## Background
Clinics that teach stroke and spinal cord patients to walk again need two or three therapists per patient to move the legs by hand. A small firm that builds to order for single clinics wants a fixed gait trainer: a treadmill, an overhead harness that takes part of the weight, and powered leg orthoses that move hips and knees in step with the belt. It expects to build 30 a year.

## Goals
- Patients up to 135 kg, 1.5 to 1.9 m tall, with a pelvis 330 to 410 mm wide.
- Hips move from 20° back to 35° forward, knees from 0 to 65°, at belt speeds up to 3 km/h. Each joint's angle and effort are recorded.
- Up to 70 kg of body weight is relieved in walking, and the pelvis is free to rise and fall by 40 mm.
- A weak forefoot is held clear of the belt.
- The harness lifts the full weight by 500 mm out of a wheelchair, and lowers it without mains power.
- One therapist changes all patient settings without tools, and can reach both legs from the side.

## Constraints
- Room: 3.8 m long, 1.2 m wide, 3.0 m high. At most 600 kg, standing free on the floor.
- It comes in through a door 1.2 m wide and 2.1 m high, in sections.
- Single-phase 220 V, up to 2 kW.
- A wheelchair 700 mm wide rolls on, up a slope no steeper than 1 in 5.
- Handrails on both sides, each able to take 1,350 N anywhere, with an emergency stop at each hand.
- Where fingers can reach, moving parts leave 25 mm (IEC 60601-1).

The designer's answer:

## What patient and room ask
135 kg is 1,324 N on the rope. Taking the hip at 0.53 of body height and the thigh at 0.245, patients of 1.5 to 1.9 m need a hip height of 795 to 1,007 mm and a thigh of 368 to 466 mm. I provide 710 to 1,040 and 350 to 470.

A straight leg of that patient (22 kg at 0.45 m) and its orthosis (about 12 kg) need 148 N m × sin 35° = 85 N m at the hip, briefly. Over a stride, the same sum averages 44 N m (rms).

## Main choices

| Choice | Taken | Rejected, and why |
|---|---|---|
| Overhead support | One tower behind the patient, with a boom | Portal: its side posts stand where the therapist works |
| Weight relief | Springs | 70 kg counterweight: takes about 558 kg past the 600 limit, and ±20 mm at 1.45 steps/s adds 70 × 1.66 = 116 N of inertia |
| Pelvis height | Straight guides | Swinging links 300 mm long: ±106 mm of height and ±20 of float shift the hip 28 mm fore and aft |
| Joint drive | Ball screw and lever, lying in the leg's plane | Motor on the joint's axis: 296 + 40 + 110 = 446 mm from the middle with a 410 mm pelvis, past the rail's inner face at 424 |

## Rope, boom and relief
The winch gives 80 N m on a 40 mm rope radius: 2,000 N at 42 mm/s. The boom's two beams, 38.1 × 76.2 × 2.5, overhang the strut by about 350 mm: 1,324 × 350 / 21,500 mm³ = 22 MPa. The tower's head plate, which carries the boom between the posts, works harder: an estimated 77 MPa, or 360 / 77 = 4.7 against breaking in S235, still to be tested. The 5 mm rope's breaking load and its life over the sheaves have to be worked out before release.

The rope passes under a sheave on a sprung plate, so the springs carry twice the relief. Two springs of 4.5 N/mm stand under a second plate, which a braked servo moves by 170 mm. That gives about 2 to 80 kg. At 70 kg the screw needs 1,373 N, and it has 1,750. The stiffness at the rope is 9.0 / 4 = 2.3 N/mm, so 40 mm of body movement changes the relief by 90 N. Softer springs would have to be longer, and I accept this.

## A pelvis that floats
Carrier and legs weigh about 62 kg. They ride on two 25 mm shafts, on a coil spring of 3.9 N/mm that stands on a lockable gas spring. The gas spring sets the height. In walking it stays locked and the coil spring gives 25 mm each way of its middle; the weight, 608 N, rests about 6 mm below that. Near its own 1.26 Hz the mass almost carries itself: (3.9 − 62 × 83 / 1,000) × 20 mm is about 25 N from the patient. One left- and right-hand screw moves both legs, giving 298 to 458 mm between the hip pads.

## Hips and knees
All four joints share one actuator: a 400 W servo, a 20:30 belt, a 16 × 10 ball screw and a 70 mm lever.

| | Need | Have |
|---|---|---|
| Hip torque | 44 rms, 85 peak | 55 rated, 100 peak N m |
| Knee torque | (8.2 × 0.28 + 3.8 × 0.2) × 9.81 = 30 N m, shank level | 55 rated, 100 peak N m |
| Hip speed | 24° in 0.17 s: 140°/s | 150°/s |
| Knee speed | 36° in 0.17 s: 209°/s | 240°/s; motor limit 273 |
| Screw force | 100 / 0.054 = 1.9 kN | load cell 3 kN |

The rated torque holds at the ends of travel, where the lever is shortest: 1.27 × 1.5 × 2π / 0.010 × 0.85 × 0.054 = 55 N m. The load cell behind the rod end records effort, and a magnet in the joint's shaft gives the angle. Two 14 mm steel pins stop each link just past its range. The joints have no brakes, so a patient can be freed by hand.

## Holding the leg
Index pins set thigh and shank length, and levers clamp the cuffs. The knee's peak on the shank cuff alone is 100 / 0.132 = 758 N. Its rod is 24 mm wide at the corner and tapers to 12.7 square. Where the square begins, with the cuff set furthest out, 758 × 87 / 341 = 193 MPa, against 355 for S355. A sprung sling on an arm below the knee lifts the forefoot.

## Belt, rails and base
Friction of 0.25 under 1,324 N at 45 mm radius takes 15 N m. The roller has 25, and within the belt drive's limit of 400 W still 400 / 18.5 = 21.6 at 3 km/h.

A patient's weight on a handrail's tip gives 1,350 × 1,251 = 1.69 kN m at its socket: 318 MPa in the 41.3 × 6.35 tube. IEC 60601-1 asks 2.5 against breaking, and S355 would give 470 / 318 = 1.5. So the rails are 42CrMo4, hardened to 1,000 MPa, which gives 3.1. The same load would put about 250 MPa into a front post with the rear posts' 2.5 mm wall. The front posts are S355 with a 4.76 mm wall: 250 × 7,400 / 12,300 = 150 MPa, and 470 / 150 = 3.1. The stubs that carry the sockets are weakest: 1,350 × 1,468 / (2 × 46² × 4.76) = 98 MPa of shear, with 16 of bending, equals 171 MPa, and 470 / 171 = 2.7. Six feet, 478 mm each side of the middle and from 490 behind to 1,682 ahead of the tower's front, enclose both the rope and the rails. Against downward loads, no ballast or floor anchor is needed. Pulled sideways at its end, a rail tips with 1,350 × 1.2 = 1.6 kN m, against 506 × 9.81 × 0.478 = 2.4 from the trainer's weight.

## Pieces and processes
Thirty sets a year suit work without hard tools.

| Pieces | Material | Process and what it asks |
|---|---|---|
| Base, tower, boom | S235; loaded members S355 | Sawn tube and laser-cut plate, welded; straight cuts |
| Panels, platforms, hood | DC01, S355, 5052 | Laser, bent; open flanges |
| Carriage blocks, sliders, leg bars, actuator barrels | 6061-T6 | Milled; bores in few set-ups |
| Cheeks, carrier arms | 6061-T6 plate | Laser, then bored or reamed seats |
| Joint shafts, stop pins, nut sleeves | 303, 42CrMo4, phosphor bronze | Turned |
| Handrails | 42CrMo4 | Tube, bent and drilled soft, then hardened and tempered |
| Leg shells | ABS | Vacuum formed; 3° draft |
| Cuffs | 5052-H32 | Laser, rolled |
| Belt guards, shell grommets, stop boxes | PA12 | Nylon powder printing |
| Vest, straps | Fabric | Cut, sewn |

Motors, screws, bearings, gas spring, winch, drives and computer are bought.

## Wiring and stopping
Each leg has one loom with a 24-contact plug at the tower. The loop over the hip flexes at every stride, so it has its own plug and is replaced alone. The two stop buttons lie in series in both relay channels. Either one takes the torque off all seven drives, drops the brakes and opens the contactor. The supplies and the belt drive can deliver 1,000 + 120 + 750 = 1,870 W, which with 10% losses would draw 2.1 kW. So the belt drive is set to no more than 400 W, and everything at full load draws 1,520 / 0.9 = 1,689 W. In walking the belt takes only 331 N × 0.83 m/s = 275 W, so the draw stays below (1,000 + 120 + 275) / 0.9 = 1,550 W. The six 400 W servos share the 1,000 W and can't all run at full power.

## Building and service
Base, tower and boom are three weldments, joined by eight and four M12 screws. The carriage and relief go into the tower before the boom closes it. Legs are built, wired and run on the bench, then slid onto the width shafts. The side and rear panels come off for service; the front panel only once the carrier's arms are out of its slots.

## Check against the brief

| Target | Verdict |
|---|---|
| 135 kg | Loads met by calculation, except the rope's, which is open; load test to follow; the vest is drawn 1.09 m round, and how far it lets out must be worked out; fit of the heaviest legs missed: the cuffs are 146 mm clear at the thigh and 126 at the calf, and the heaviest thigh, (22 − 8.2) / (1.05 × 4.66) = 2.8 dm², averages 190 mm across. A wider set is needed, and how it changes without tools has to be worked out, as stop screws hold each cuff on its rod; 44 mm wider toward the other leg, it keeps 25 between the cuffs only from 298 + 25 − 12 + 2 × 44 = 399 mm of pelvis, so the heaviest patients' widths must be checked |
| 1.5 to 1.9 m | Met for mean proportions only: thigh 4 mm in hand at 1.9 m. The spread of thigh lengths must be worked out, and the thigh bar's range extended to suit |
| Pelvis 330 to 410 | Met: 298 to 458 |
| Hip and knee travel | Met: 25° back, 40° forward; 0 to 75° |
| 3 km/h | Belt met, 3.5; hip and knee speed to be tested |
| Angle and effort recorded | Sensors and computer provided; the recording software isn't in the model yet |
| Relief 70 kg | Met: 80, varying 2.3 N/mm |
| Pelvis 40 mm | Met: 50 |
| Forefoot clear | To be tested |
| Lift 500 mm | Height met: 700, less 100 that the float gives back; lift out of a wheelchair missed, as told below |
| Lowering without mains | Met: a pull knob opens the brake, a centrifugal brake limits speed; the speed with 135 kg is to be tested |
| No tools, side access | Met with the cuffs as drawn: handwheels, pins, levers; platforms 246 wide. Open for the change to wider cuffs |
| Room | Met: 3.45 × 1.05 × 2.65 m |
| 600 kg, free-standing | Estimated at 506 to 558; to be weighed |
| Door | Met: base 1.04 m wide, tower 1.92 m high |
| 2 kW | Met: 1.6 kW in walking, and 1.7 with everything at full load and the belt drive held to 400 W |
| Wheelchair, 1 in 5 | Met: 1 in 6, 894 between kerbs; the stop boxes are about 690 apart, but the chair passes under them with 940 of height |
| Rails 1,350 N, stops | Stops met; rails met by calculation, with 2.7 against breaking in the stubs for a load at the tip; load test to follow |
| 25 mm for fingers | Missed: the foot lifter's root closes to 2 mm under the thigh shell at a straight knee, and the thigh bar can be touched between its cheeks. The lifter's arm, shank clamp, index pin and ankle cuff must all sit 25 mm lower. The foot sling must then hang shorter by as much to stay off the belt, which brings its heel strap nearer to the ankle cuff; how the two keep clear as the leg swings has to be worked out. A gaiter must close the hip shell's mouth round it, and how it folds has to be worked out: at the shortest thigh the sleeve comes up to 350 − 245 = 105 below the hip, and the shell reaches down to 102. At the narrowest setting, below the pelvis widths asked for, the thigh cuffs pass each other with 16, or 12 if set fully inward. The inner stops must stand 10 mm further out (12 + 2 × 10 = 32). With the legs another 10 mm outside such stops, a thigh cuff meets the groin strap when the harness is lowered by 117 mm, and how the two pass has to be worked out |

The orthoses don't swing aside, so a therapist must steady the patient during the lift from a wheelchair. With the rope at 35° that takes 1,324 × tan 35° = 927 N, too much for hands, so the orthoses must be made to swing out under the rails (beside the chair only 424 − 350 = 74 mm are free) and let the chair stand under the rope. Swung out, they reach past the 1.2 m of room; whether the clinic has that floor free must be checked.

## What to mend first

The model that follows has no wider cuffs, no thigh bar of longer range, no orthoses that swing out, no lower foot lifter, no gaiter, no inner stops further out and no recording software. All seven hold up its release, and so does the rope until its breaking load and life are worked out.

design.py (build123d, millimetres) builds the pieces and their assembly, and ends with product, the parts list, where each made piece names the folder of its shop programs. Part 1 of 6:

FILE: design.py
"""Gait rehabilitation exoskeleton trainer: treadmill, tower with weight relief, pelvis carrier and two powered leg orthoses."""

import functools
import math
from collections import defaultdict
from contextlib import contextmanager

from build123d import *


def polar(radius, angle):
    return radius * math.cos(math.radians(angle)), radius * math.sin(math.radians(angle))


def grid(xs, ys):
    return [(x, y) for x in xs for y in ys]


def both(size):
    return -size, size


# Stock sheet and plate
SHEET, THICK_SHEET, PLATE_5, PLATE_6, PLATE_8, PLATE_10, PLATE_13 = 1.52, 3.04, 4.76, 6.35, 7.94, 9.53, 12.7
LEAD_IN = 0.4  # chamfer of seats and shaft ends
PRESS, RING_FIT = 0.03, 0.015  # interference of bushes, and of ball bearings (N7), in their seats
SLIP = 0.02  # play of ball bushes and floating bearings (H7)
SIDES = (-1, 1)

# Metric threads and screw heads (diameter, height, key). Screws in frame, carrier and legs are set with thread lock.
PITCH = {3: 0.5, 4: 0.7, 5: 0.8, 6: 1, 8: 1.25, 10: 1.5, 12: 1.75, 16: 2}
CLEAR = {3: 3.4, 4: 4.5, 5: 5.5, 6: 6.6, 8: 9, 10: 11, 12: 13.5}
CAP_HEAD = {3: (5.5, 3, 2.5), 4: (7, 4, 3), 5: (8.5, 5, 4), 6: (10, 6, 5), 8: (13, 8, 6), 10: (16, 10, 8), 12: (18, 12, 10)}  # ISO 4762
BUTTON_HEAD = {3: (5.7, 1.65, 2), 4: (7.6, 2.2, 2.5), 5: (9.5, 2.75, 3), 6: (10.5, 3.3, 4), 8: (14, 4.4, 5), 10: (17.5, 5.5, 6)}  # ISO 7380
SUNK_HEAD = 2.24  # ISO 10642, in thread diameters
NUT_FLATS = {8: 13, 10: 16, 12: 18}
LOCK_NUT_H = {8: 9.2, 10: 11.5}  # ISO 7040
RIVET_NUT = {5: (7, 11), 6: (9, 13), 8: (11, 15)}  # hole, length as set

# Base and treadmill. The tower's front is x = 0, and the patient faces +x.
BASE_REAR, BASE_FRONT, BASE_Y = -524, 1716, 520
CROSS_TUBE, DECK_TUBE, SILL_TUBE, BEARER_TUBE = (50.8, 50.8, 2.5), (50.8, 76.2, 3.2), (38.1, 120.65, 2.6), (50.8, 101.6, 3.2)
CROSS_XS, CROSS_Z = (-490, -30, 560, 1140, 1682), 27
FOOT_XS, FOOT_Y, FOOT_D, FOOT_H = (-490, 560, 1682), 478, 56, 12
BEAM_Z = CROSS_Z + CROSS_TUBE[1]
BASE_TOP = BEAM_Z + SILL_TUBE[1]
PLATFORM_TOP = BASE_TOP + THICK_SHEET
SILL_Y, SKIRT_Y, SKIRT_Z = 420, BASE_Y - 7, 10
FRAME_X = (CROSS_XS[0] - CROSS_TUBE[0] / 2, CROSS_XS[-1] + CROSS_TUBE[0] / 2)
PLATFORM_IN, PLATFORM_LIP, PLATFORM_SCREWS = 274, 35, (-336, -130, 314, 876, 1438, 1660)
TOWER_BOLT_YS, TOWER_BOLT_XS = (-160, -70, 70, 160), CROSS_XS[:2]
BELT_TOP, RUN_BELT_T, RUN_BELT_W = 195, 2, 540
ROLLER_XS, ROLLER_D, ROLLER_WALL, ROLLER_L = (62, 1562), 88.9, 4, 560
ROLLER_Z = BELT_TOP - RUN_BELT_T - ROLLER_D / 2
ROLLER_NECK, ROLLER_NECK_L, ROLLER_PLUG, ROLLER_SEAT, ROLLER_PRESS = 60, 36, 20, 82.5, 0.08
ROLLER_BEARING = (20, 47, 18)  # 2204: it aligns itself by 1.5 degrees, and the belt's pull tilts the axle by 0.7
DECK_X, DECK_Y, DECK_T, CUSHION_H, CUSHION_XS = (125, 1499), 326, 15, 23.9, (200, 812, 1424)
DECK_BEAM_Y, DECK_BEAM_X = 305, (140, 1484)
BRACKET_Y, BRACKET_END, AXLE_Y, TENSION_Y = DECK_BEAM_Y + DECK_TUBE[0] / 2, 48, 368, 356
BELT_MOTOR_X, BELT_MOTOR_Z, BELT_MOTOR_Y = -145, 138, 266
BELT_MOTOR, BELT_GEARBOX, BELT_MOTOR_SHAFT = (80, 205), (110, 11, 95, 75), (19, 52)  # width, whole length; flange, its thickness, pilot, length
BELT_MOTOR_BOLTS = [polar(65, a) for a in (45, 135, 225, 315)]
DRIVE_TEETH, ROLLER_TEETH, DRIVE_FACE, PULLEY_PEG_Y, PULLEY_PEG = 22, 54, (287, 314), 293, 4
DRIVE_CENTRES = math.hypot(ROLLER_XS[0] - BELT_MOTOR_X, ROLLER_Z - BELT_MOTOR_Z)
COVER_X, NOSE_X, NOSE_TUBE = ROLLER_XS[1] + 13, 1645, (50.8, 25.4, 2.5)  # the platforms close over the front roller, 5 from the belt
ROLLER_GUARD, ROLLER_GUARD_BOLTS = (1, ROLLER_XS[0] + 13, -295, 295), grid([14], both(285))  # 6.5 above the belt
KEY_HOLE, SPANNER_NOTCH = 10, (36, 24)  # in the skirts, for the tension screws and the feet
RAMP_Y, RAMP_SLOPE, RAMP_LIP, RAMP_KERB = 440, 9.5, 75, 55  # wheelchair ramp of 1 in 6

# Tower
TOWER_DEPTH, TOWER_Y, TOWER_TOP = 520, 240, 2120
POST, FRONT_POST = (50.8, 50.8, 2.5), (50.8, 50.8, 4.76)  # the front posts carry the handrails
CORE_X, CORE_Y = (SHEET - TOWER_DEPTH, -SHEET), TOWER_Y - SHEET  # outer faces of the posts
POST_XS, POST_Y = (CORE_X[0] + POST[0] / 2, CORE_X[1] - POST[0] / 2), CORE_Y - POST[0] / 2
HEAD_PLATE_T = PLATE_13  # it carries the boom between the posts
POST_Z = (BASE_TOP + PLATE_10, TOWER_TOP - HEAD_PLATE_T)
LOW_SHELF, MID_SHELF, TOP_SHELF, SHELF_T = 680, 1210, 1850, PLATE_13  # top of the first, undersides of the others
PANEL_FOOT, PANEL_RETURN = PLATFORM_TOP + 2, 24
PANEL_SCREW_ZS, REAR_SCREW_ZS = (280, 1040, 2040), (400, 1200, 2040)
RETURN_SCREW_X, SIDE_SCREW_XS = -16, (POST_XS[0], -38)
GUIDE_SEAT, GUIDE_PLATE_X, CARRIAGE_WAY = 580, -140, (-125, 115)  # top and rear edge of the plate under the guide shafts; cut in the low shelf
ARM_Y, ARM_SLOT, ARM_TRIM_W = 93, (710, 1210, 36), 48
PULL_KNOBS, PULL_TRAVEL, PULL_THREAD, PULL_DEPTH, BOWDEN_D = {"Lowering knob": (-290, 1500), "Height lock knob": (-160, 880)}, 10, 16, 26, 5  # in the left panel
POINTER_SLOT, BEZEL_W = (1540, 1750, 16), 38
NAME_PLATE = (114, 1355, 1668)
NAME_PLATE_SCREWS = grid(both(NAME_PLATE[0] / 2 - 9), (NAME_PLATE[1] + 12, NAME_PLATE[2] - 12))
DISPLAY_AT, DISPLAY = (-84, 2014), (122, 44)
LOOM_Y, LOOM_Z, SOCKET_RING = 148, 996, (58, 5)
LEG_SOCKET, LEG_PLUG = (40, 50, 16, 26), (44, 8, 58)  # thread, flange, length before and behind the panel; the plug's diameter, and its ends before the panel
WIRE_WAY = (-455, -335, -175, 175, 20)  # window in each shelf

# Weight relief and hoist
RELIEF_X, RELIEF_Y, RELIEF_ROD, RELIEF_BUSH = -130, 138, 20, (20.05, 32, 42)  # LM20UU
RELIEF_PLATE = (62, 340, 42)
FLOAT_Z, FLOAT_TRAVEL, FLOAT_STOP_Y, FLOAT_BUFFER, STOP_WASHER = 1383, 50, 72, (13.5, 32, 16), (8.4, 32, 5)
RELIEF_SPRING, RELIEF_SPRING_FREE, SPRING_GUIDE, RELIEF_LEAD = (60, 6, 305), 370, (46, 140), 4
PRELOAD_Z, PRELOAD_RANGE = FLOAT_Z + RELIEF_PLATE[2] + RELIEF_SPRING[2], (-110, 60)
SUPPORT, SUPPORT_BOLTS = (60, 96, 84), grid(both(20), both(39))
POINTER_D, POINTER_Y, POINTER_ZS = 4, 98, (1675, 1690)
SHEAVE_R, SHEAVE_RIM, SHEAVE_W, SHEAVE_BEARING, ROPE_D = 50, 55, 19, (12, 37, 12), 5  # 6301
ROPE_GROOVE = (2.7, 45)  # radius of its floor, angle between its flanks
FORK_DROP, FORK_W, FORK_GAP, FORK_BACK, FORK_BOLT = 80, 40, 22, 19, 18
ROPE_WAY = (48, 18)  # length and width of the slot under the winch, along which the rope walks as the drum fills
KEEPER_D = 6
KEEPERS = [polar(SHEAVE_RIM + 1.5 + KEEPER_D / 2, a - 90) for a in both(20)]
ROPE_X, SPREADER_Z, LIFT_RANGE = 830, 2090, (-300, 400)  # under a full weight the float gives back 100, and the lug tops out 2064 above the belt
WINCH_X, WINCH_H, DRUM_R, WINCH_BOLTS = -220, 75, 37.5, grid(both(52), (-80, 80))
PAY_OUT = math.radians(DRUM_R + ROPE_D / 2)  # rope for each degree of the drum
RELEASE_PIVOT, RELEASE_Y, RELEASE_ANCHOR = (290, 134), 170, 230  # brake lever: height and offset of its pivot, offset of its cable, height of the sheath's seat
LIMIT_SEAT, LIMIT_BOLTS = 62, grid(both(34), [WINCH_H])

# Boom
BOOM_TUBE, BOOM_X, BOOM_Z, BOOM_BRIDGE_W = (38.1, 76.2, 2.5), (-470, 860), 2550, 70
BOOM_LEG_Y, UPRIGHT_X, STRUT_X, STRUT_ANGLE = 63.5, -430, -70, 40
BOOM_Y, BOOM_TOP = BOOM_LEG_Y + (POST[0] + BOOM_TUBE[0]) / 2, BOOM_Z + BOOM_TUBE[1]  # the sheaves hang between two beams
BOOM_SEAT, BOOM_BOLTS = TOWER_TOP + PLATE_10, grid((-480, -40), both(125))
SHEAVE_XS = (RELIEF_X + 2 * SHEAVE_R, ROPE_X - SHEAVE_R)
HOOD_BAR, HOOD_NOSE, HOOD_CHIN, HOOD_KINK = 19.05, 950, 2486, 740
HOOD_TOP = BOOM_TOP + HOOD_BAR + SHEET
HOOD = [(-TOWER_DEPTH, TOWER_TOP + 1), (0, TOWER_TOP + 1), (HOOD_KINK, HOOD_CHIN, 150), (HOOD_NOSE, HOOD_CHIN, 40), (HOOD_NOSE, HOOD_TOP, 60), (-TOWER_DEPTH, HOOD_TOP, 60)]
HOOD_SCREW_Y, ROOF_BAR_XS, HOOD_SEAM = 190, (-400, 220, 830), HOOD_CHIN + 78
ROPE_SLOT, FAIRLEAD = (-27, 60, 7), (18, 6)  # the rope leaves the sheave freely from 20 degrees back to 35 forward, for a lift from a wheelchair
FAIRLEAD_BOLTS = grid((-8, 41), both(ROPE_SLOT[2] + 12))

# Legs. Their pieces are drawn in side view: x forward, y up, z across, with the joint's axis at the origin.
HIP_X, HIP_Z, LEG_Y = 790, 1050, 250
LEGS = {"right": (1, -18, 17, -7), "left": (-1, 12, 2, 1)}  # outer side along z; angles of hip, knee and foot lifter
HIP_RANGE, KNEE_RANGE = (-25, 40), (0, 75)
THIGH, THIGH_RANGE = 410, (350, 470)
SHANK_OUT, SHANK_TRAVEL = 30, 110
INDEX_PITCH, INDEX_PIN, INDEX_X = 10, 5, -5
LEVER, HUB_W, HUB_R, LEVER_END, FORK_FLOOR = 70, 30, 21, 13, 30
KNEE_LEAN = 4  # the knee's actuator leans forward, away from the hip shell
KNEE_LEVER_ANGLE = KNEE_RANGE[1] / 2 - KNEE_LEAN

# Joint of hip and knee
JOINT_BEARING = (20, 42, 12)  # 6004
CHEEK_IN, CHEEK_R = 34, 40
CHEEK_OUT = CHEEK_IN + PLATE_6
HOUSING_IN, HOUSING_OUT, HOUSING_PILOT, HOUSING_FLANGE, HOUSING_MOUTH = 26, 46, 50, 76, 34
BEARING_OUT = HOUSING_IN + JOINT_BEARING[2]
HOUSING_BOLT_R, HOUSING_BOLTS = 32, (-30, 30, 150, 210)
HIP_CLOCK, HIP_STOPS = 157.5, (30, 210)  # turn of the housings, and the bolts that hold the stop pins
KNEE_CLOCK, KNEE_STOPS = 119, (-30, 30)
STOP_PIN_D, STOP_SPIGOT = 14, (8, 6)
SHAFT_HEAD, MAGNET, SPANNER_HOLES, WAVE_WASHER = (26, 5), (6, 3), grid(both(8), [0]), (37, 41.5, 1.5)
SENSOR_BOARD, SENSOR_BOLT_R, BOARD_T = (36, 50, 12), 21, 1.6
SENSOR_PLUGS = {"J1": (14.6, 6), "J2": (14.6, -6)}

# Ball screw actuator: z along the screw, the trunnion at the origin, the motor toward +x
SCREW_D, SCREW_LEAD, SCREW_L = 16, 10, 200
NUT_D, NUT_L, NUT_FLANGE, NUT_FLANGE_T = 28, 47, 48, 10  # DIN 69051 nut
NUT_BOLTS = [polar(19, a) for a in (45, 135, 225, 315)]
NUT_BEARING = (35, 55, 10)  # 71907
BARREL_W, BARREL_FRONT, BARREL_REAR, BARREL_LAND = 64, -20, 47, 48
BARREL_BOLTS = grid(both(26), both(26))
NUT_SEAT, SLEEVE_NECK, SLEEVE_END = 32, 25, -58
MOTOR_W, MOTOR_L, MOTOR_PILOT, MOTOR_SHAFT, MOTOR_EAR = 60, 110, 50, (14, 30), 7  # 60 mm servo flange
SHAFT_KEYS = {14: (5, 2), 19: (6, 2.5)}  # DIN 6885: width, and height above the shaft
MOTOR_BOLTS = [polar(35, a) for a in (45, 135, 225, 315)]
BELT_CENTRES, MOTOR_TEETH, NUT_TEETH = 64.5, 20, 30  # belt 255-5M
BELT_PITCH, BELT_CORD, BELT_W, PULLEY_FACE = 5, 0.57, 15, (-48, -31)
ROD_END_L, ROD_END_W, CELL_L, CELL_D, CELL_STUD = 43, 14, 22, 25, 12
GUARD_WALL, GUARD_GAP, GUARD_BOLTS = 2, 1.5, grid([BELT_CENTRES], both(28.7))
TAIL_D, TAIL_L, TAIL_FLANGE, TAIL_WALL, TAIL_TAPER = 24, 92, 4, 2, 4
HIP_TRUNNION, KNEE_TRUNNION = (-172, -61), (72, 171)
TRUNNION_BUSH = (10.04, 13, 18)

# Links
HIP_CHEEK = [(-366, -82, 4), (-140, -82, 40), (12, -38), (0, 38), (-280, 38, 40), (-312, 12, 20), (-366, 12, 4)]
HIP_WINDOWS = [(-322, -272, -24, 6, 10), (-255, -95, -36, 18, 14)]
HIP_ROOT_BOLTS = [(-354, y) for y in (-70, -36, -2)]
HIP_STANDOFFS = [(-62, -6), (-280, -48)]
HIP_LEAD_HOLE, LEAD_BUSH = (-76, 12, 12), (10, 15, 1)  # the bush's bore, and its collar across and high
KNEE_CHEEK = [(38, -10), (50, 44, 10), (126, 96, 14), (144, 200, 40), (144, 252, 12), (102, 302, 12), (72, 302, 12), (13, 196, 8), (13, 52, 8), (0, 39)]
KNEE_WINDOWS = [(94, 122, 135, 228, 12), (68, 108, 242, 272, 12), (38, 92, 96, 122, 12)]
KNEE_STANDOFFS = {"outer": [(90, 290)]}
KNEE_STANDOFFS["inner"] = KNEE_STANDOFFS["outer"] + [(134, 243), (114, 111)]
BAR_X, BAR_Z, BAR_L, BAR_HEAD, BAR_HEAD_L = 13, 12, 305, 19.5, 104  # half sizes, and lengths from the hip
SLIDE_PLAY, GROOVE_W, GROOVE_DEEP = 0.06, 5.6, 4.5
SLEEVE_Y, SLEEVE_WALL, SLEEVE_PLATE_NECK = (55, 245), 8, (196, 22)
SLEEVE_BOLTS, CHEEK_BOLT_Y = grid((68, 160, 232), both(BAR_Z + SLEEVE_WALL / 2)), (70, 82, 128, 186)
THIGH_INDEX_Y, THIGH_STOP_Y, THIGH_CUFF_Y, THIGH_LOCK = 195, 220, 125, (175, 8.5)
STOP_KEY, STOP_KEY_FLANGE, STOP_KEY_BOLT, THIGH_BUFFER = (16, 10, 12), (42, 20, 4), 15, (32, 8, 4)  # along the thigh, across it, and deep
SHANK_L, CHANNEL_TOP, CHANNEL_X, CHANNEL_Z = 205, -36, (-15, 7), 7
SLIDER_TOP, SLIDER_L = -42, 208
SHANK_COVER_BOLTS = grid((-58, -165, -198), both(11))
LIFTER_Y, SHANK_CUFF_Y, SHANK_INDEX_Y, SHANK_STOP_Y, ANKLE_CUFF_Y = -90, -132, -182, -172, -228

# Cuffs and foot lifters
CUFF_ROD, CUFF_ROD_HOLE, CUFF_ROD_LEGS, CUFF_ROD_STOP = PLATE_13, 13, (85, 217), 4.7  # square under the cuff; the leg in the clamp sets the cuff by 36 fore and aft
CUFF_ROD_W, CUFF_ROD_TAPER = 24, 105  # wide enough for the shank cuff to take the knee's peak torque alone
CLAMP_W, CLAMP_L, CLAMP_H, CLAMP_BORE_Z, CLAMP_BOLTS, CLAMP_BOSS = 24, 40, 28, 20, grid(both(5.5), both(14)), (-52, -26)
CLAMP_BORE_H, CLAMP_BOSS_H, CLAMP_STEP = CUFF_ROD_W + CUFF_ROD_HOLE - CUFF_ROD, 42, -18
THIGH_ROD_W, THIGH_ROD_LEGS, THIGH_ROD_TAPER = 24, (82, 199), 140  # the peak torque puts 910 N on the thigh cuff, and 140 MPa in its rod
THIGH_CLAMP_X, THIGH_CLAMP_H, THIGH_CLAMP_BOLTS, THIGH_LEVER_X, THIGH_CLAMP_SLOT = (-64, -13), 33, grid((-57, -20), both(13.5)), -47, (-37, 7)
HOLDER, HOLDER_BOLT = (26, 32, 32), 11
CUFFS = {"Thigh": (83, 72, 147), "Shank": (73, 80, 135), "Ankle": (58, 80, 135)}  # half width outside (146, 126 and 96 clear), height, distance from the leg's plane
CUFF_T = PLATE_5  # a taut strap bends the shell about its two screws
CUFF_X, CUFF_BACK, CUFF_LAP, STRAP_WRAP, LINER_T, WEB_T = {"Thigh": 12, "Shank": 2, "Ankle": -3}, 12, 12, 65, 5, 2
LIFTER_REACH, LIFTER_BOLT, LIFTER_BAR, LIFTER_CAP = 178, 9, (15.875, 213), (38, 6)
LIFTER_STRAPS, LIFTER_DROP, LIFTER_SPRING, SLING = (85, 185), 153, (15, 1.6, 110), (56, 70)
SPARE_END = (44, 70)  # reach and height of the loop in which a lifter strap's free end stands
HEEL_REACH, HEEL_DROP, HEEL_DIP = 170, 34, 5
WEB_W, ANCHOR_GRIP, ANCHOR_BASE, ANCHOR_EYE = 25, 12, 2, 6

# Shells
SHELL_WALL, SHELL_SHOULDER, SHELL_ROUND, SHELL_DRAFT, SHELL_PANEL = 2.6, 55, 12, 3, (19, 29)
SHELL_SHEET, STANDOFF_L, HIP_PAD_T = 4, 18, 15
SHELL_H = CHEEK_OUT + STANDOFF_L + SHELL_WALL
HIP_SHELL = [(-334, -102, 42), (-48, -102, 42), (126, 46, 46), (-334, 46, 56)]
# At every thigh length and hip angle, 25 stay free between the hip shell's rims and all that swings with the thigh (IEC 60601-1, finger).
# The stop pins stay within 6 of the thigh bar, too near for a finger to enter.
THIGH_SHELL = [(-50, -48, 48), (45, -88, 60), (116, -5, 230), (185, 160, 260), (181, 262, 60), (145, 338, 42), (73, 338, 42), (6, 204, 100), (6, 62, 14), (-50, 42, 44)]
HIP_BLISTER = [(-262, -68, 24), (-92, -68, 24), (-92, 12, 24), (-262, 12, 24)]
THIGH_BLISTER = [(42, 62, 20), (104, 62, 20), (142, 160, 120), (140, 256, 34), (70, 256, 24), (42, 200, 60)]
BLISTER_H, BLISTER_SLOPE = 3.5, 14
KNEE_BOSS_R, KNEE_BOSS_H, KNEE_BOSS_BLEND = 43, 88, 2
HIP_RIM, THIGH_RIM, SEAM_T = 0.3, 5, 3
HIP_OPENINGS = [((-114, 70, -115, -14, 6), 45), ((10, 70, -40, 36, 6), 45), ((-345, -300, -84, 16, 6), 42)]  # window in side view, and its half width
THIGH_OPENINGS = [((-62, 30, -100, 335, 6), 24), ((10, 68, -100, -20, 6), 24)]
GROMMET_NECK, GROMMET_BORE, GROMMET_FLANGE = 24, 11, (46, 54)
GROMMET_NOTCH = GROMMET_NECK / 2 + 0.4
HIP_GROMMET, THIGH_GROMMET = (-24, 46, 90, -45), (164, 298, 25.3, 0)  # x, y, direction of the wall's normal, lean of the cable

# Pelvis carrier
HIP_HEIGHTS = (710, 1040)  # above the belt
HEIGHT_RANGE = [BELT_TOP + h - HIP_Z for h in HIP_HEIGHTS]
GUIDE_X, GUIDE_Y, GUIDE_D, GUIDE_BUSH = -82, 52, 25, (25.05, 40, 58)  # ISO 10285 series 3
ARM_T, ARM_Z, ARM_NECK, CARRIAGE_W = PLATE_13, (735, 1010), 884, 60
ARM_IN = ARM_Y - ARM_T / 2
CARRIAGE_ZS, CARRIAGE_BOLTS = (ARM_Z[0], ARM_Z[1] - GUIDE_BUSH[2]), [(-21, 15), (21, 44)]
GAS_TUBE, GAS_ROD, GAS_BODY, GAS_ROD_L, GAS_HEAD = 28, 10, 520, 440, (20, 44)

# Pelvis float. Carrier and legs swing on the spring's 4 N/mm at 1.3 Hz, so that following the steps takes the pelvis some 30 N.
PELVIS_FLOAT, PELVIS_SPRING, PELVIS_SPRING_FREE, PELVIS_COILS, PELVIS_BUFFER = 25, (48, 5, 168), 318, 20, 5
SPRING_CUP, PELVIS_BUSH = (52, 45), (35.08, 39, 30)  # seat of the spring in the upper block; bore, seat and length of the bush in the lower one
PERCH_D, PERCH_CAP, PERCH_FLANGE = 35, SPRING_CUP[1] - PELVIS_BUFFER - PELVIS_FLOAT, 50
PERCH_SEAT = (CARRIAGE_ZS[0] + GUIDE_BUSH[2] + PELVIS_BUFFER + PELVIS_FLOAT - CARRIAGE_ZS[1], SPRING_CUP[1] - PELVIS_SPRING[2])  # faces of the flange, from the gas spring's top

# Width of the pelvis
WIDTH_X, WIDTH_Z, WIDTH_RODS, WIDTH_RANGE = 402, 1014, 52, (240, 320)  # at the inner stops the thigh cuffs pass each other with 16
WIDTH_END = WIDTH_RANGE[1] + CHEEK_IN
WIDTH_BUSH, LEAD_D, LEAD_PITCH, LEAD_NUT, JOURNAL = (25.06, 28, 30), 16, 4, (24, 30), 10  # Tr16 x 4
SLIDER_X, SLIDER_H, SLIDER_GLAND, SLIDER_PORT = (-22, 46), 72, 20, (25, 13)
WHEEL_D, WHEEL_HUB, WHEEL_RIM_Z, NUT_PEG = 92, (24, 20), 30, 2
WIDTH_WHEEL_Y, WIDTH_COLLAR, COLLAR_SCREW = WIDTH_END + PLATE_10 + 0.1, (GUIDE_D, 45, 15), (17.5, 5, 7.5)
WIDTH_HUB, HANDLE_PIVOT, HANDLE_D = 11, (WHEEL_D / 2 - 9, 0, 18.4), 14.4  # the width wheel is flat and its handle folds in, to pass the handrail

# Back cushion
LIFT_X, LIFT_GUIDE_Y, LIFT_GUIDE_D, LIFT_TRAVEL = 320, 52, 19, (-8, 80)
CARRIER_W, CARRIER_Z, CARRIER_BOLTS, LIFT_NUT_Z = 46, (1027, 1087), [(-12, 14), (12, 46)], 42
BRACKET_Z = CARRIER_Z[1] - LIFT_TRAVEL[0]
BRACKET_TOP, LIFT_GUIDE_L = BRACKET_Z + PLATE_13, CARRIER_Z[1] - CARRIER_Z[0] + LIFT_TRAVEL[1] - LIFT_TRAVEL[0]
BACK_TUBE, BACK_POST_X, BACK_Z, BACK_BARREL_X = (38.1, 38.1, 3), 512, 1378, (354, 535)
QUILL, QUILL_X, QUILL_STOP_X, DEPTH_RANGE = 25.4, (452, 625), 480, (-88, 2)
BACK_POST, QUILL_GROOVE, DEPTH_NUT = (BACK_TUBE[0], QUILL, 2.5), 3.2, (12.1, 18, 24)
QUILL_LINER = (QUILL + 0.3, 31.4, 85, 1.5)  # bore, outside, length, collar
BACK_PAD, BACK_BOARD_T, BACK_FOAM_T, COVER_T = (-140, 140, 1150, 1480, 40), PLATE_8, 25, 1.5

# Handrails and stop boxes
RAIL_D, RAIL_WALL, RAIL_Y, RAIL_Z = 41.275, 6.35, 445, 1131  # all that moves stays 25 clear of them
RAIL_ROOT, RAIL_KINK, RAIL_RISE, RAIL_TIP, RAIL_BEND = -117, 960, 12, 440, 150
RAIL_ROLL = 45  # the bent ends lean inward
RAIL_BOLT, RAIL_WASHER, RAIL_BOLT_X, RAIL_BOLT_HOLE = (10, 60), (10.5, 22, 3), -35, 10.3  # a shoulder screw keeps each rail from turning, and can't crush the socket
STUB, STUB_IN = (50.8, 50.8, 4.76), CORE_Y - POST[0] - PLATE_6
STUB_X = CORE_X[1] - POST[0] - STUB[0] / 2
SOCKET, SOCKET_X, RAIL_BORE = (57.15, 57.15, 3.2), (-104, 126), 41.9
STOP_BOX, STOP_BOX_AT, STOP_BOX_Z, STOP_BOX_WALL, STOP_BOX_SCREWS = 82, 356, (-36, 70), 4.5, grid(both(32), both(32))[::3]
BUTTON_HOLE = 22.3  # IEC 60947-5-1

# Console
SCREEN_AT, SCREEN, SCREEN_DEPTH, SCREEN_FRAME = (-244, 1372), (408, 308), 82, 42
SCREEN_SCREW_Y, SCREEN_SCREW_Z = 143, 66
VESA, SCREEN_PORT = grid(both(50), both(50)), (-150, -90, 50)  # VESA 100
DESK_AT, DESK, DESK_TOP = (-319, -386), (400, 290, 18), 1172
DESK_ARM_XS, DESK_ARM = (-445, -175), (250, 64, 36)
DESK_BOLTS = grid([x + 22 for x in DESK_ARM_XS], (DESK_TOP - 32, DESK_TOP - 54))
KEYBOARD, KEY_PITCH = (360, 135, 14), 19
RESET_AT, PENDANT_SOCKET, PENDANT_AT = (-410, 1050), (-130, 1085), (400, -345)

# Harness
SPREADER_D, SPREADER_WALL, SPREADER_ARM, SPREADER_DROOP, STRAP_AT = 31.75, 3.2, 235, 9, 190
LUG_H, LUG_T, HOOK_H = 32, PLATE_13, 55  # height of the pin over the bar, and of the rope's eye over the pin
EYE_D, EYE_LINE = 7.938, [(26, 12.5), (26, 38, 12), (-26, 38, 12), (-26, 12.5)]
VEST_X, VEST_Y, VEST_R, VEST_T, VEST_Z, VEST_GAP = 128, 172, 62, 4, (1150, 1470), 12
LIFT_STRAP_W, LIFT_STRAP_L, LIFT_BUCKLE, BUCKLE_LOOP_L = 38, 662, 585, 77
VEST_BELT_ZS, VEST_BELT_W, BUCKLE, BUCKLE_BAR = (1202, 1262, 1322, 1382), 38, (72, 46, 10), (30, 5)
RISER_Y, RISER_W, RISER_Z = 86, 50, (1100, VEST_Z[1])  # straps and loops lap the risers by 1.5 widths or more, under a box stitch
GROIN_LEAN, GROIN_DROP, GROIN_W, GROIN_BUCKLE, GROIN_LAP, GROIN_PAD = 14, 235, 44, 52, (-64, 26), (58, 115)
PELVIS_X, PELVIS_Y, PELVIS_ANCHOR = 147, 177, (BACK_POST_X - BACK_POST[0] / 2, 0, 1128)

# Electrics. Units are (width, height, depth), with a fixing ear above and below.
RACK_X, RACK_Y, RACK_TOP, EAR = -250, 180, 1195, 12
RACK_BOLTS = grid([RACK_X + 28], (-150, 0, 150))
DRIVE, DRIVE_Z = (34, 112, 80), 1100
DRIVE_YS = {"right hip": -150, "right knee": -100, "relief": -25, "winch": 25, "left knee": 100, "left hip": 150}
UNIT_Z = 810
RACK_UNITS = {"Belt drive": ((56, 140, 120), -140, UNIT_Z), "Contactor": ((45, 78, 85), -65, UNIT_Z), "Safety relay": ((23, 100, 110), -5, UNIT_Z),
              "Logic supply": ((40, 124, 110), 55, UNIT_Z), "Fuse block": ((70, 90, 45), 135, UNIT_Z)}
IO_BOARD, IO_AT, IO_BOLTS = (130, 76, 3), (0, 950), grid(both(60), both(33))
IO_PLUGS = {"J1": (-46, -29), "J10": (-14, -29), "J9": (8, -29), "J6": (25, -29), "J7": (52, -16), "J8": (-4, 31), "J2": (42, 31), "J3": (22, 31), "J4": (-28, 31), "J5": (-48, 31)}
SENSOR_SOCKETS = {"right hip": "J2", "right knee": "J3", "left knee": "J4", "left hip": "J5"}
TRANSFORMER, TRANSFORMER_AT = (190, 90), (-345, -75)
SUPPLY, SUPPLY_AT = (110, 200, 62), (-340, 110)
EARTH_STUDS = {"units": (-455, 30), "mains": (-490, -20), "rear": (-440, -180), "front": (-75, 160)}
PANEL_STUDS = {"Inlet panel": ((CORE_X[0], -120, 290), (1, 0, 0)), "Front panel": ((-SHEET, 130, 330), (-1, 0, 0)), "Left panel": ((-130, CORE_Y, 330), (0, -1, 0)),
               "Right panel": ((-400, -CORE_Y, 350), (0, 1, 0)), "Rear panel": ((CORE_X[0], -150, 400), (1, 0, 0))}
INLET_TOP, INLET_SCREW_ZS, INLET_AT, INLET = 360, (240, 330), (0, 310), (30, 58, 50)

# Wiring
TIE_MOUNT, LOOP_PLUG = (12.5, 5), (-200, 18)
RACK_LOOM_Y, RACK_GROMMET, TERMINAL_Z = 125, (30, 35, 42), 10  # the drives' plugs pass the grommet

# Hips and knees swing with harness and pelvis raised, or the foot straps would meet the belt
RAISED = {"drum": -60, "pelvis height": 45}

# Gait: angles of hip and knee at eight even steps of a stride
STRIDE = [(24, 4), (18, 16), (4, 10), (-8, 5), (-17, 12), (-6, 42), (18, 62), (28, 26)]


# ---------------------------------------------------------------- Features

X, Y, Z = Vector(1, 0, 0), Vector(0, 1, 0), Vector(0, 0, 1)
CUT = Mode.SUBTRACT


def path(points, shift=0.0, closed=True):
    """Lines and arcs through corners (x, y, radius), moved to their left by shift."""
    count, spans = len(points), []
    for k, (x, y, *radius) in enumerate(points):
        here = Vector(x, y)
        before = (here - Vector(*points[k - 1][:2])).normalized()
        after = (Vector(*points[(k + 1) % count][:2]) - here).normalized()
        if not closed and k in (0, count - 1):
            before = after = after if k == 0 else before
        turn = math.atan2(before.cross(after).Z, before.dot(after))
        left = Z.cross(before + after).normalized()
        here += left * (shift / math.cos(turn / 2))
        r = radius[0] - shift * math.copysign(1, turn) if radius else 0
        reach = r * math.tan(abs(turn) / 2)
        spans.append((here - before * reach, here + left * math.copysign(r / math.cos(turn / 2) - r, turn), here + after * reach))
    edges = []
    for k, (start, middle, end) in enumerate(spans):
        if (end - start).length > 1e-6:
            edges.append(Edge.make_three_point_arc(start, middle, end))
        onward = spans[(k + 1) % count][0]
        if (closed or k < count - 1) and (onward - end).length > 1e-6:
            edges.append(Edge.make_line(end, onward))
    return edges


def outline(points, inset=0.0):
    """A sketch through corners (x, y, radius), listed anticlockwise."""
    return Face(Wire(path(points, inset)))


def oblong(x0, x1, y0, y1, *radius):
    return outline([(x0, y0, *radius), (x1, y0, *radius), (x1, y1, *radius), (x0, y1, *radius)])


def ribbon(points, thickness, shift=0.0):
    """The edge view of a strip that is bent along its middle line."""
    sides = [path(points, shift + s * thickness / 2, closed=False) for s in SIDES]
    ends = [Edge.make_line(sides[0][0] @ 0, sides[1][0] @ 0), Edge.make_line(sides[0][-1] @ 1, sides[1][-1] @ 1)]
    return Face(Wire(sides[0] + sides[1] + ends))


def link(r1, r2, distance):
    """The outline round a circle at the origin and one further along x."""
    angle = math.degrees(math.acos((r1 - r2) / distance))
    (ax, ay), (bx, by) = polar(r1, angle), polar(r2, angle)
    bx += distance
    return Face(Wire([Edge.make_three_point_arc((ax, ay), (-r1, 0), (ax, -ay)), Edge.make_line((ax, -ay), (bx, -by)),
                      Edge.make_three_point_arc((bx, -by), (distance + r2, 0), (bx, by)), Edge.make_line((bx, by), (ax, ay))]))


def hexagon(flats):
    return outline([polar(flats / math.sqrt(3), a) for a in range(0, 360, 60)])


def pad(sketch, z0, z1, mode=Mode.ADD, on=Plane.XY):
    extrude(on.offset(z0) * sketch, amount=z1 - z0, dir=on.z_dir, mode=mode)


def block(x0, x1, y0, y1, z0, z1, mode=Mode.ADD):
    with Locations(((x0 + x1) / 2, (y0 + y1) / 2, (z0 + z1) / 2)):
        Box(abs(x1 - x0), abs(y1 - y0), abs(z1 - z0), mode=mode)


def turned(profile, mode=Mode.ADD, at=(0, 0, 0)):
    """A body of revolution about z, from corners (radius, z)."""
    revolve(Pos(at) * (Plane.XZ * outline(profile)), Axis(at, Z), mode=mode)


def ring(bore, outside, z0, z1, edge=0.0):
    r, R = bore / 2, outside / 2
    turned([(r, z0), (R - edge, z0), (R, z0 + edge), (R, z1 - edge), (R - edge, z1), (r, z1)] if edge else [(r, z0), (R, z0), (R, z1), (r, z1)])


def bosses(d, points, along, length, mode=Mode.ADD):
    with Locations(*[Plane(p, z_dir=along) for p in points]):
        Cylinder(d / 2, length, align=(Align.CENTER, Align.CENTER, Align.MIN), mode=mode)


def holes(d, points, along, depth):
    bosses(d, points, along, depth, CUT)


def blind_threads(m, points, along, depth):
    """Tapped to depth, and drilled two pitches deeper."""
    holes(m, points, along, depth)
    holes(round(m - PITCH[m], 1), points, along, depth + 2 * PITCH[m])


def countersinks(d, points, along, depth):
    with Locations(*[Plane(p, z_dir=along) for p in points]):
        Cone(d / 2, d / 2 - depth, depth, align=(Align.CENTER, Align.CENTER, Align.MIN), mode=CUT)


def sunk_holes(m, points, along, depth):
    holes(CLEAR[m], points, along, depth)
    countersinks(SUNK_HEAD * m, points, along, (SUNK_HEAD * m - CLEAR[m]) / 2)


def seats(d, points, along, depth):
    """Through bores that fit, with a lead-in at each mouth."""
    holes(d, points, along, depth)
    countersinks(d + 2 * LEAD_IN, points, along, LEAD_IN)
    countersinks(d + 2 * LEAD_IN, [Vector(p) + along * depth for p in points], -along, LEAD_IN)


def box_tube(section, z0, z1):
    """Hollow section (width, height, wall) along z."""
    w, h, wall = section
    pad(oblong(*both(w / 2), *both(h / 2), wall), z0, z1)
    block(*both(w / 2 - wall), *both(h / 2 - wall), z0, z1, CUT)


def flange(a, b, t, height, radius):
    """A flange bent up from the edge a to b of a sheet that lies on z = 0, to the left of that edge."""
    along = Vector(b) - Vector(a)
    across = Plane(Vector(a), x_dir=along.cross(Z), z_dir=-along)
    pad(ribbon([(-t, t / 2), (radius + t / 2, t / 2, radius + t / 2), (radius + t / 2, height)], t), -along.length, 0, on=across)


def tray(length, width, height, t):
    """A sheet on z = 0 with four flanges; length and width are outside sizes."""
    x, y = length / 2 - 2 * t, width / 2 - 2 * t
    block(-x, x, -y, y, 0, t)
    for a, b in (((t - x, -y), (x - t, -y)), ((x, t - y), (x, y - t)), ((x - t, y), (t - x, y)), ((-x, y - t), (-x, t - y))):
        flange(a, b, t, height, t)


def slots(points, length, width, along, depth, x_dir=X):
    with Locations(*[Plane(p, x_dir=x_dir, z_dir=along) for p in points]):
        add(Solid.extrude(oblong(*both(length / 2), *both(width / 2), width / 2), Z * depth), mode=CUT)


# ---------------------------------------------------------------- Standard parts

def shank(m, length):
    return [(0, -length), (0.38 * m, -length), (m / 2, 0.12 * m - length)]


def make_cap_screw(m, length):
    d, h, key = CAP_HEAD[m]
    with BuildPart() as screw:
        turned([*shank(m, length), (m / 2, 0), (d / 2, 0), (d / 2, h), (0, h)])
        pad(hexagon(key), 0.45 * h, h, CUT)
    return screw.part


def make_button_screw(m, length):
    d, h, key = BUTTON_HEAD[m]
    with BuildPart() as screw:
        turned([*shank(m, length), (m / 2, 0), (d / 2, 0), (0.46 * d, 0.4 * h), (0.21 * d, h), (0, h)])
        pad(hexagon(key), 0.35 * h, h, CUT)
    return screw.part


def make_countersunk_screw(m, length):
    with BuildPart() as screw:
        turned([*shank(m, length), (m / 2, (1 - SUNK_HEAD) * m / 2), (SUNK_HEAD * m / 2, 0), (0, 0)])
        pad(hexagon(BUTTON_HEAD[m][2]), -0.4 * m, 0, CUT)
    return screw.part


def make_set_screw(m, length):
    with BuildPart() as screw:
        turned([*shank(m, length), (m / 2, 0), (0, 0)])
        pad(hexagon(m / 2), -0.45 * m, 0, CUT)
    return screw.part


def make_lock_nut(m):
    with BuildPart() as nut:
        pad(hexagon(NUT_FLATS[m]), 0, 0.85 * m)
        ring(0, 0.9 * NUT_FLATS[m], 0, LOCK_NUT_H[m])
        holes(m, [(0, 0)], Z, LOCK_NUT_H[m])
    return nut.part


def make_washer():
    return sleeve(5.3, 10, 1)


def sleeve(bore, outside, length, edge=0.0):
    with BuildPart() as part:
        ring(bore, outside, 0, length, edge)
    return part.part


def make_rivet_nut(m):
    hole, length = RIVET_NUT[m]
    with BuildPart() as nut:  # its thin head and the bulge behind the wall are left off
        ring(m, hole, -length, 0)
        holes(m + 0.4, [(0, 0)], -Z, length - 1.3 * m)
    return nut.part


def inner_ring(bore, outside, width):
    return sleeve(bore, bore + 0.32 * (outside - bore), width)


def outer_ring(bore, outside, width):
    with BuildPart() as race:
        ring(outside - 0.25 * (outside - bore), outside, 0, width, 0.3)
        ring(bore + 0.32 * (outside - bore) + 0.2, outside - 1, 0.3, width - 0.3)  # balls and seals
    return race.part


def shoulder_screw(d, length, m, thread):
    """ISO 7379."""
    with BuildPart() as screw:
        turned([*shank(m, length + thread), (m / 2, -length), (d / 2, -length), (d / 2, 0), (d / 2 + 3, 0), (d / 2 + 3, m - 1), (0, m - 1)])
        pad(hexagon(d / 2), 3, m - 1, CUT)
    return screw.part


# ---------------------------------------------------------------- Base and treadmill. Level tubes are drawn along z, with y up.

def make_cross_member():
    with BuildPart() as tube:
        box_tube(CROSS_TUBE, *both(SKIRT_Y))
        holes(14, [(0, -CROSS_TUBE[1] / 2, y) for y in both(FOOT_Y)], Y, CROSS_TUBE[2])
    return tube.part


def make_foot_pad():
    with BuildPart() as part:
        pad(oblong(*both(20), *both(28), 3), 0, PLATE_13)
        holes(12, [(0, 0)], Z, PLATE_13)
    return part.part


def make_levelling_foot():
    with BuildPart() as foot:
        turned([(0, 0), (FOOT_D / 2, 0), (FOOT_D / 2, 4), (12, 6), (6, 6), (6, 50), (0, 50)])
        pad(hexagon(19), 0, FOOT_H)
    return foot.part


def make_sill():
    with BuildPart() as tube:
        box_tube(SILL_TUBE, *FRAME_X)
        holes(RIVET_NUT[6][0], [(0, SILL_TUBE[1] / 2, x) for x in PLATFORM_SCREWS], -Y, SILL_TUBE[2])
    return tube.part


def make_deck_beam():
    with BuildPart() as tube:
        box_tube(DECK_TUBE, *DECK_BEAM_X)
        holes(RIVET_NUT[8][0], [(0, DECK_TUBE[1] / 2, x) for x in CUSHION_XS], -Y, DECK_TUBE[2])
    return tube.part


def make_nose_bearer():
    with BuildPart() as tube:
        box_tube(NOSE_TUBE, *both(SILL_Y - SILL_TUBE[0] / 2))
    return tube.part


def make_tower_bearer():
    with BuildPart() as tube:
        box_tube(BEARER_TUBE, *both(TOWER_Y - 4))
    return tube.part


def make_tower_pad():
    with BuildPart() as bar:
        block(*both(19.05), *both(TOWER_Y - 10), BEAM_Z + BEARER_TUBE[1] - BASE_TOP, 0)
        holes(12, grid([0], TOWER_BOLT_YS), -Z, 20)
    return bar.part


def axle_bracket(side):
    """The axle lies at the origin in an open notch; the tension screw bears on the flange at +x."""
    t = PLATE_6
    with BuildPart() as bracket:
        pad(ribbon([(-150, side * t / 2), (BRACKET_END - t / 2, side * t / 2, 2 * t), (BRACKET_END - t / 2, side * 44)], t), -50, 16)
        block(-150, -60, -t, t, 0, 16, CUT)
        pad(oblong(-22, 22, -ROLLER_BEARING[0] / 2, 30, 4), -t, t, CUT, Plane.XZ)
        holes(CLEAR[8], [(BRACKET_END, side * (TENSION_Y - BRACKET_Y), 0)], -X, t)
    return bracket.part


def make_axle_bracket_left():
    return axle_bracket(1)


def make_axle_bracket_right():
    return axle_bracket(-1)


def make_belt_motor_plate():
    with BuildPart() as plate:
        rear, front, low = CROSS_XS[0] - 18 - BELT_MOTOR_X, CROSS_XS[1] + 18 - BELT_MOTOR_X, BEAM_Z - BELT_MOTOR_Z
        pad(outline([(rear, low), (front, low), (front, 0, 5), (62, 57, 5), (-62, 57, 5), (-130, low + 40, 20), (rear, low + 40, 5)]), 0, PLATE_10)
        holes(BELT_GEARBOX[2] + 2, [(0, 0)], Z, PLATE_10)
        holes(8, BELT_MOTOR_BOLTS, Z, PLATE_10)
    return plate.part


def flat_sheet(x0, x1, y0, y1, t=SHEET):
    with BuildPart() as sheet:
        pad(oblong(x0, x1, y0, y1, 1.5), 0, t)
    return sheet.part


def make_side_skirt():
    half, top = SPANNER_NOTCH
    with BuildPart() as sheet:
        pad(oblong(*FRAME_X, SKIRT_Z, BASE_TOP - 12, 1.5), 0, SHEET)
        for x in FOOT_XS:
            pad(oblong(x - half, x + half, 0, top, 5), 0, SHEET, CUT)
    return sheet.part


def make_end_skirt():
    with BuildPart() as sheet:
        pad(oblong(*both(SKIRT_Y), SKIRT_Z, BASE_TOP - 2, 1.5), 0, SHEET)
        holes(KEY_HOLE, grid(both(TENSION_Y), [ROLLER_Z]), Z, SHEET)
    return sheet.part


def platform(side):
    """Drawn top face down, with its lips up."""
    t, edge = THICK_SHEET, BASE_Y - 2 * THICK_SHEET
    rear, front, gap = BASE_REAR + 2 * t, BASE_FRONT - 2 * t, TOWER_Y + 1
    with BuildPart() as sheet:
        pad(outline([(rear, gap), (2, gap), (2, PLATFORM_IN), (COVER_X, PLATFORM_IN), (COVER_X, 0.5), (front, 0.5), (front, edge), (rear, edge)]), 0, t)
        for a, b in (((front - t, edge), (rear + t, edge)), ((rear, edge - t), (rear, gap)), ((front, 0.5), (front, edge - t))):
            flange(a, b, t, PLATFORM_LIP, t)
        holes(CLEAR[6] + 1, grid(PLATFORM_SCREWS, [SILL_Y]), Z, t)
        holes(RIVET_NUT[5][0], ROLLER_GUARD_BOLTS[1:], Z, t)
        if side < 0:
            mirror(about=Plane.XZ, mode=Mode.REPLACE)
    return sheet.part


def make_right_platform():
    return platform(1)


def make_left_platform():
    return platform(-1)


def make_roller_guard():
    with BuildPart() as guard:
        pad(oblong(*ROLLER_GUARD, 5), 0, THICK_SHEET)
        holes(CLEAR[5] + 1, ROLLER_GUARD_BOLTS, Z, THICK_SHEET)
    return guard.part


def make_ramp():
    """Its slope lies on z = 0, from the platform's edge at x = 0 down to the floor."""
    t, length = PLATE_5, PLATFORM_TOP / math.sin(math.radians(RAMP_SLOPE))
    lip = Plane.XY.rotated((0, -RAMP_SLOPE, 0))
    with BuildPart() as ramp:
        pad(ribbon([polar(-RAMP_LIP, RAMP_SLOPE), (0, 0, 1.5 * t), (length, 0)], t, t / 2), *both(RAMP_Y), on=Plane.XZ)
        for a, b in (((length - 40, RAMP_Y), (60, RAMP_Y)), ((60, -RAMP_Y), (length - 40, -RAMP_Y))):
            flange(a, b, t, RAMP_KERB, 1.5 * t)
        holes(CLEAR[6] + 1, [lip.from_local_coords((PLATFORM_SCREWS[-1] - BASE_FRONT, y, 0)) for y in both(SILL_Y)], lip.z_dir, t)
    return ramp.part


def make_deck_cushion():
    with BuildPart() as buffer:
        ring(0, 30, 0, CUSHION_H)
        ring(0, 8, -20, 0)
        holes(8, [(0, 0, CUSHION_H)], -Z, 12)
    return buffer.part


def make_deck():
    with BuildPart() as deck:
        pad(oblong(*DECK_X, *both(DECK_Y), 8), -DECK_T, 0)
        sunk_holes(8, grid(CUSHION_XS, both(DECK_BEAM_Y)), -Z, DECK_T)
    return deck.part


def make_roller_tube():
    bore, seat, depth, e = ROLLER_D / 2 - ROLLER_WALL, ROLLER_SEAT / 2, ROLLER_PLUG + 1, LEAD_IN
    end = [(bore, depth), (seat, depth), (seat, e), (seat + e, 0), (ROLLER_D / 2, 0)]
    with BuildPart() as tube:
        turned(end + [(r, ROLLER_L - z) for r, z in end[::-1]])
    return tube.part

def make_roller_end():
    plug, neck, seat, e = (ROLLER_SEAT + ROLLER_PRESS) / 2, ROLLER_NECK / 2, (ROLLER_BEARING[1] - RING_FIT) / 2, LEAD_IN
    floor = ROLLER_NECK_L - ROLLER_BEARING[2]
    with BuildPart() as end:
        turned([(16, -ROLLER_PLUG), (plug - 1, -ROLLER_PLUG), (plug, 1 - ROLLER_PLUG), (plug, 0), (ROLLER_D / 2 - 1, 0), (ROLLER_D / 2 - 1, 6), (neck - 0.02, 6), (neck - 0.02, ROLLER_NECK_L - e), (neck - e, ROLLER_NECK_L),
                (seat + e, ROLLER_NECK_L), (seat, ROLLER_NECK_L - e), (seat, floor), (16, floor)])
        holes(5.2, [(neck, 0, PULLEY_PEG_Y - ROLLER_L / 2)], -X, PULLEY_PEG)  # takes the pulley's set screw
    return end.part


def make_roller_axle():
    with BuildPart() as axle:
        ring(0, ROLLER_BEARING[0] - 0.02, *both(AXLE_Y), 1)
        holes(8, [(0, -10, y) for y in both(TENSION_Y)], Y, 20)
    return axle.part


def make_axle_spacer():
    return sleeve(ROLLER_BEARING[0] + 0.2, 26.5, round(BRACKET_Y - ROLLER_L / 2 - ROLLER_NECK_L - 0.2, 1))


def make_running_belt():
    with BuildPart() as belt:
        for r, mode in ((ROLLER_D / 2 + RUN_BELT_T, Mode.ADD), (ROLLER_D / 2, CUT)):
            pad(link(r, r, ROLLER_XS[1] - ROLLER_XS[0]), *both(RUN_BELT_W / 2), mode)
    return belt.part


def make_belt_motor_stator():
    """The gearbox's flange lies on z = 0, the motor stands behind the gearbox."""
    (width, length), (flange_w, ear, pilot, gears) = BELT_MOTOR, BELT_GEARBOX
    with BuildPart() as motor:
        pad(oblong(*both(flange_w / 2), *both(flange_w / 2), 4), 0, ear)
        ring(0, pilot - 0.02, -3, gears)
        pad(oblong(*both(width / 2), *both(width / 2), 6), gears, length - 22)
        ring(0, width - 6, length - 22, length, 2)  # encoder cap
        holes(CLEAR[8], BELT_MOTOR_BOLTS, Z, ear)
        holes(BELT_MOTOR_SHAFT[0] + 0.1, [(0, 0, -3)], Z, gears)
    return motor.part


def make_belt_motor_rotor():
    d, length = BELT_MOTOR_SHAFT
    with BuildPart() as output:
        ring(0, d, -length, BELT_GEARBOX[3] - 5, 0.5)
        shaft_key(d, 2 - length, -10)
    return output.part


def wide_pulley(teeth, bore, keyed):
    with BuildPart() as pulley:
        pulley_rim(teeth, bore, *DRIVE_FACE)
        holes(5, [(0, 0, PULLEY_PEG_Y)], X, 50)
        if keyed:
            shaft_key(bore, DRIVE_FACE[0] - 1, DRIVE_FACE[1] + 1, CUT)
    return pulley.part


def make_drive_pulley():
    return wide_pulley(DRIVE_TEETH, BELT_MOTOR_SHAFT[0], keyed=True)


def make_roller_pulley():
    return wide_pulley(ROLLER_TEETH, ROLLER_NECK, keyed=False)


def make_drive_belt():
    return toothed_belt(ROLLER_TEETH, DRIVE_TEETH, DRIVE_CENTRES, 25)


def make_roller_bearing_inner():
    return inner_ring(*ROLLER_BEARING)


def make_roller_bearing_outer():
    return outer_ring(*ROLLER_BEARING)


# ---------------------------------------------------------------- Tower

def tower_post(front):
    """The same post serves left and right: it is drilled on both sides. The front post's wall is thick enough to be tapped."""
    section = FRONT_POST if front else POST
    half, _, wall = section[0] / 2, *section[1:]
    xs = [x - POST_XS[1] for x in (RETURN_SCREW_X, SIDE_SCREW_XS[1])] if front else [0]
    with BuildPart() as post:
        box_tube(section, *POST_Z)
        holes(5 if front else RIVET_NUT[5][0], [(x, -half, z) for x, z in grid(xs, PANEL_SCREW_ZS)], Y, 2 * half)
        if not front:
            holes(RIVET_NUT[5][0], [(-half, 0, z) for z in REAR_SCREW_ZS + INLET_SCREW_ZS], X, wall)
    return post.part


def make_front_post():
    return tower_post(True)


def make_rear_post():
    return tower_post(False)


def make_tower_foot_plate():
    with BuildPart() as plate:
        pad(oblong(*CORE_X, *both(CORE_Y), 4), 0, PLATE_10)
        pad(oblong(-215, -100, -175, 175, 20), 0, PLATE_10, CUT)
        holes(CLEAR[12], grid(TOWER_BOLT_XS, TOWER_BOLT_YS), Z, PLATE_10)
        holes(8, [(GUIDE_X, 0), TRANSFORMER_AT], Z, PLATE_10)
        holes(5, [(SUPPLY_AT[0] + x, SUPPLY_AT[1]) for x in both(SUPPLY[1] / 2 + EAR / 2)] + list(EARTH_STUDS.values()), Z, PLATE_10)
    return plate.part


def make_tower_head_plate():
    with BuildPart() as plate:
        pad(oblong(*CORE_X, *both(CORE_Y), 4), 0, HEAD_PLATE_T)
        pad(oblong(-455, -65, -185, 185, 25), 0, HEAD_PLATE_T, CUT)
        holes(12, BOOM_BOLTS, Z, HEAD_PLATE_T)
    return plate.part


def shelf(rear=CORE_X[0] + 22):
    """It fills the room between the posts, and is welded to each."""
    notch = POST[0] / 2 + 0.05
    pad(oblong(rear, CORE_X[1] - 22, *both(CORE_Y - 22)), 0, SHELF_T)
    for x, y in grid(POST_XS, both(POST_Y)):
        block(x - notch, x + notch, y - notch, y + notch, 0, SHELF_T, CUT)


def make_guide_plate():
    with BuildPart() as plate:
        shelf(GUIDE_PLATE_X)
        holes(CLEAR[10], grid([GUIDE_X], both(GUIDE_Y)), Z, SHELF_T)
        slots([(0, 0)], GAS_TUBE + 8 - 2 * GUIDE_X, GAS_TUBE + 8, Z, SHELF_T)
    return plate.part


def make_low_shelf():
    with BuildPart() as plate:
        shelf()
        for window in ((*WIRE_WAY[:1], RACK_X - 2, *WIRE_WAY[2:]), (RACK_X + 55, -115, *WIRE_WAY[2:])):
            pad(oblong(*window), 0, SHELF_T, CUT)
        block(CARRIAGE_WAY[0], 0, *both(CARRIAGE_WAY[1]), 0, SHELF_T, CUT)
        holes(6, RACK_BOLTS, Z, SHELF_T)
    return plate.part


def make_middle_shelf():
    with BuildPart() as plate:
        shelf()
        pad(oblong(WIRE_WAY[0], -175, *WIRE_WAY[2:]), 0, SHELF_T, CUT)
        holes(GUIDE_D + 0.3, grid([GUIDE_X], both(GUIDE_Y)), Z, SHELF_T)
        holes(CLEAR[10], grid([RELIEF_X], both(RELIEF_Y) + both(FLOAT_STOP_Y)), Z, SHELF_T)
    return plate.part


def make_top_shelf():
    with BuildPart() as plate:
        shelf()
        pad(oblong(WIRE_WAY[0], -215, *WIRE_WAY[2:]), 0, SHELF_T, CUT)
        holes(RELIEF_ROD + 0.3, grid([RELIEF_X], both(RELIEF_Y)), Z, SHELF_T)
        holes(18, grid((RELIEF_X, RELIEF_X + SHEAVE_R), [0]), Z, SHELF_T)
        slots([(RELIEF_X - SHEAVE_R, 0)], *ROPE_WAY, Z, SHELF_T, Y)
        holes(6, [(RELIEF_X + x, y) for x, y in SUPPORT_BOLTS], Z, SHELF_T)
        holes(GUIDE_D + 3, grid([GUIDE_X], both(GUIDE_Y)), Z, SHELF_T)  # the guide shafts go in through these
    return plate.part


def make_front_panel():
    x, y, r = -SHEET / 2, TOWER_Y - SHEET / 2, POST[2] + SHEET / 2
    with BuildPart() as panel:
        pad(ribbon([(-PANEL_RETURN, -y), (x, -y, r), (x, y, r), (-PANEL_RETURN, y)], SHEET), PANEL_FOOT, TOWER_TOP)
        for across, (low, high, width) in ((ARM_Y, ARM_SLOT), (RELIEF_Y, POINTER_SLOT)):
            slots([(0, side, (low + high) / 2) for side in both(across)], high - low, width, -X, SHEET, Z)
        holes(LEG_SOCKET[0] + 0.4, [(0, side, LOOM_Z) for side in both(LOOM_Y)], -X, SHEET)
        holes(3, [(0, y, z) for y, z in NAME_PLATE_SCREWS], -X, SHEET)
        pad(Pos(DISPLAY_AT) * oblong(*both(DISPLAY[0] / 2 - 3), *both(DISPLAY[1] / 2 - 3)), -SHEET, 0, CUT, Plane.YZ)
        holes(CLEAR[5] + 0.5, [(RETURN_SCREW_X, -TOWER_Y, z) for z in PANEL_SCREW_ZS], Y, 2 * TOWER_Y)
    return panel.part


def bezel(slot, outside):
    length, width = slot[1] - slot[0], slot[2]
    with BuildPart() as part:
        pad(oblong(*both((length + outside - width) / 2), *both(outside / 2), outside / 2), 0, SHEET)
        slots([(0, 0)], length, width, Z, SHEET)
    return part.part


def make_slot_bezel():
    return bezel(POINTER_SLOT, BEZEL_W)


def make_arm_slot_trim():
    return bezel(ARM_SLOT, ARM_TRIM_W)


def make_instruction_plate():
    with BuildPart() as plate:
        pad(oblong(*both(NAME_PLATE[0] / 2), *NAME_PLATE[1:], 6), 0, SHEET)
        holes(CLEAR[3], NAME_PLATE_SCREWS, Z, SHEET)
    return plate.part


def make_load_display():
    w, h = DISPLAY[0] / 2, DISPLAY[1] / 2
    with BuildPart() as meter:
        pad(oblong(-w, w, -h, h, 4), 0, 4)
        block(8 - w, w - 8, 8 - h, h - 8, 3, 4, CUT)
        block(3.3 - w, w - 3.3, 3.3 - h, h - 3.3, -30, 0)
    return meter.part
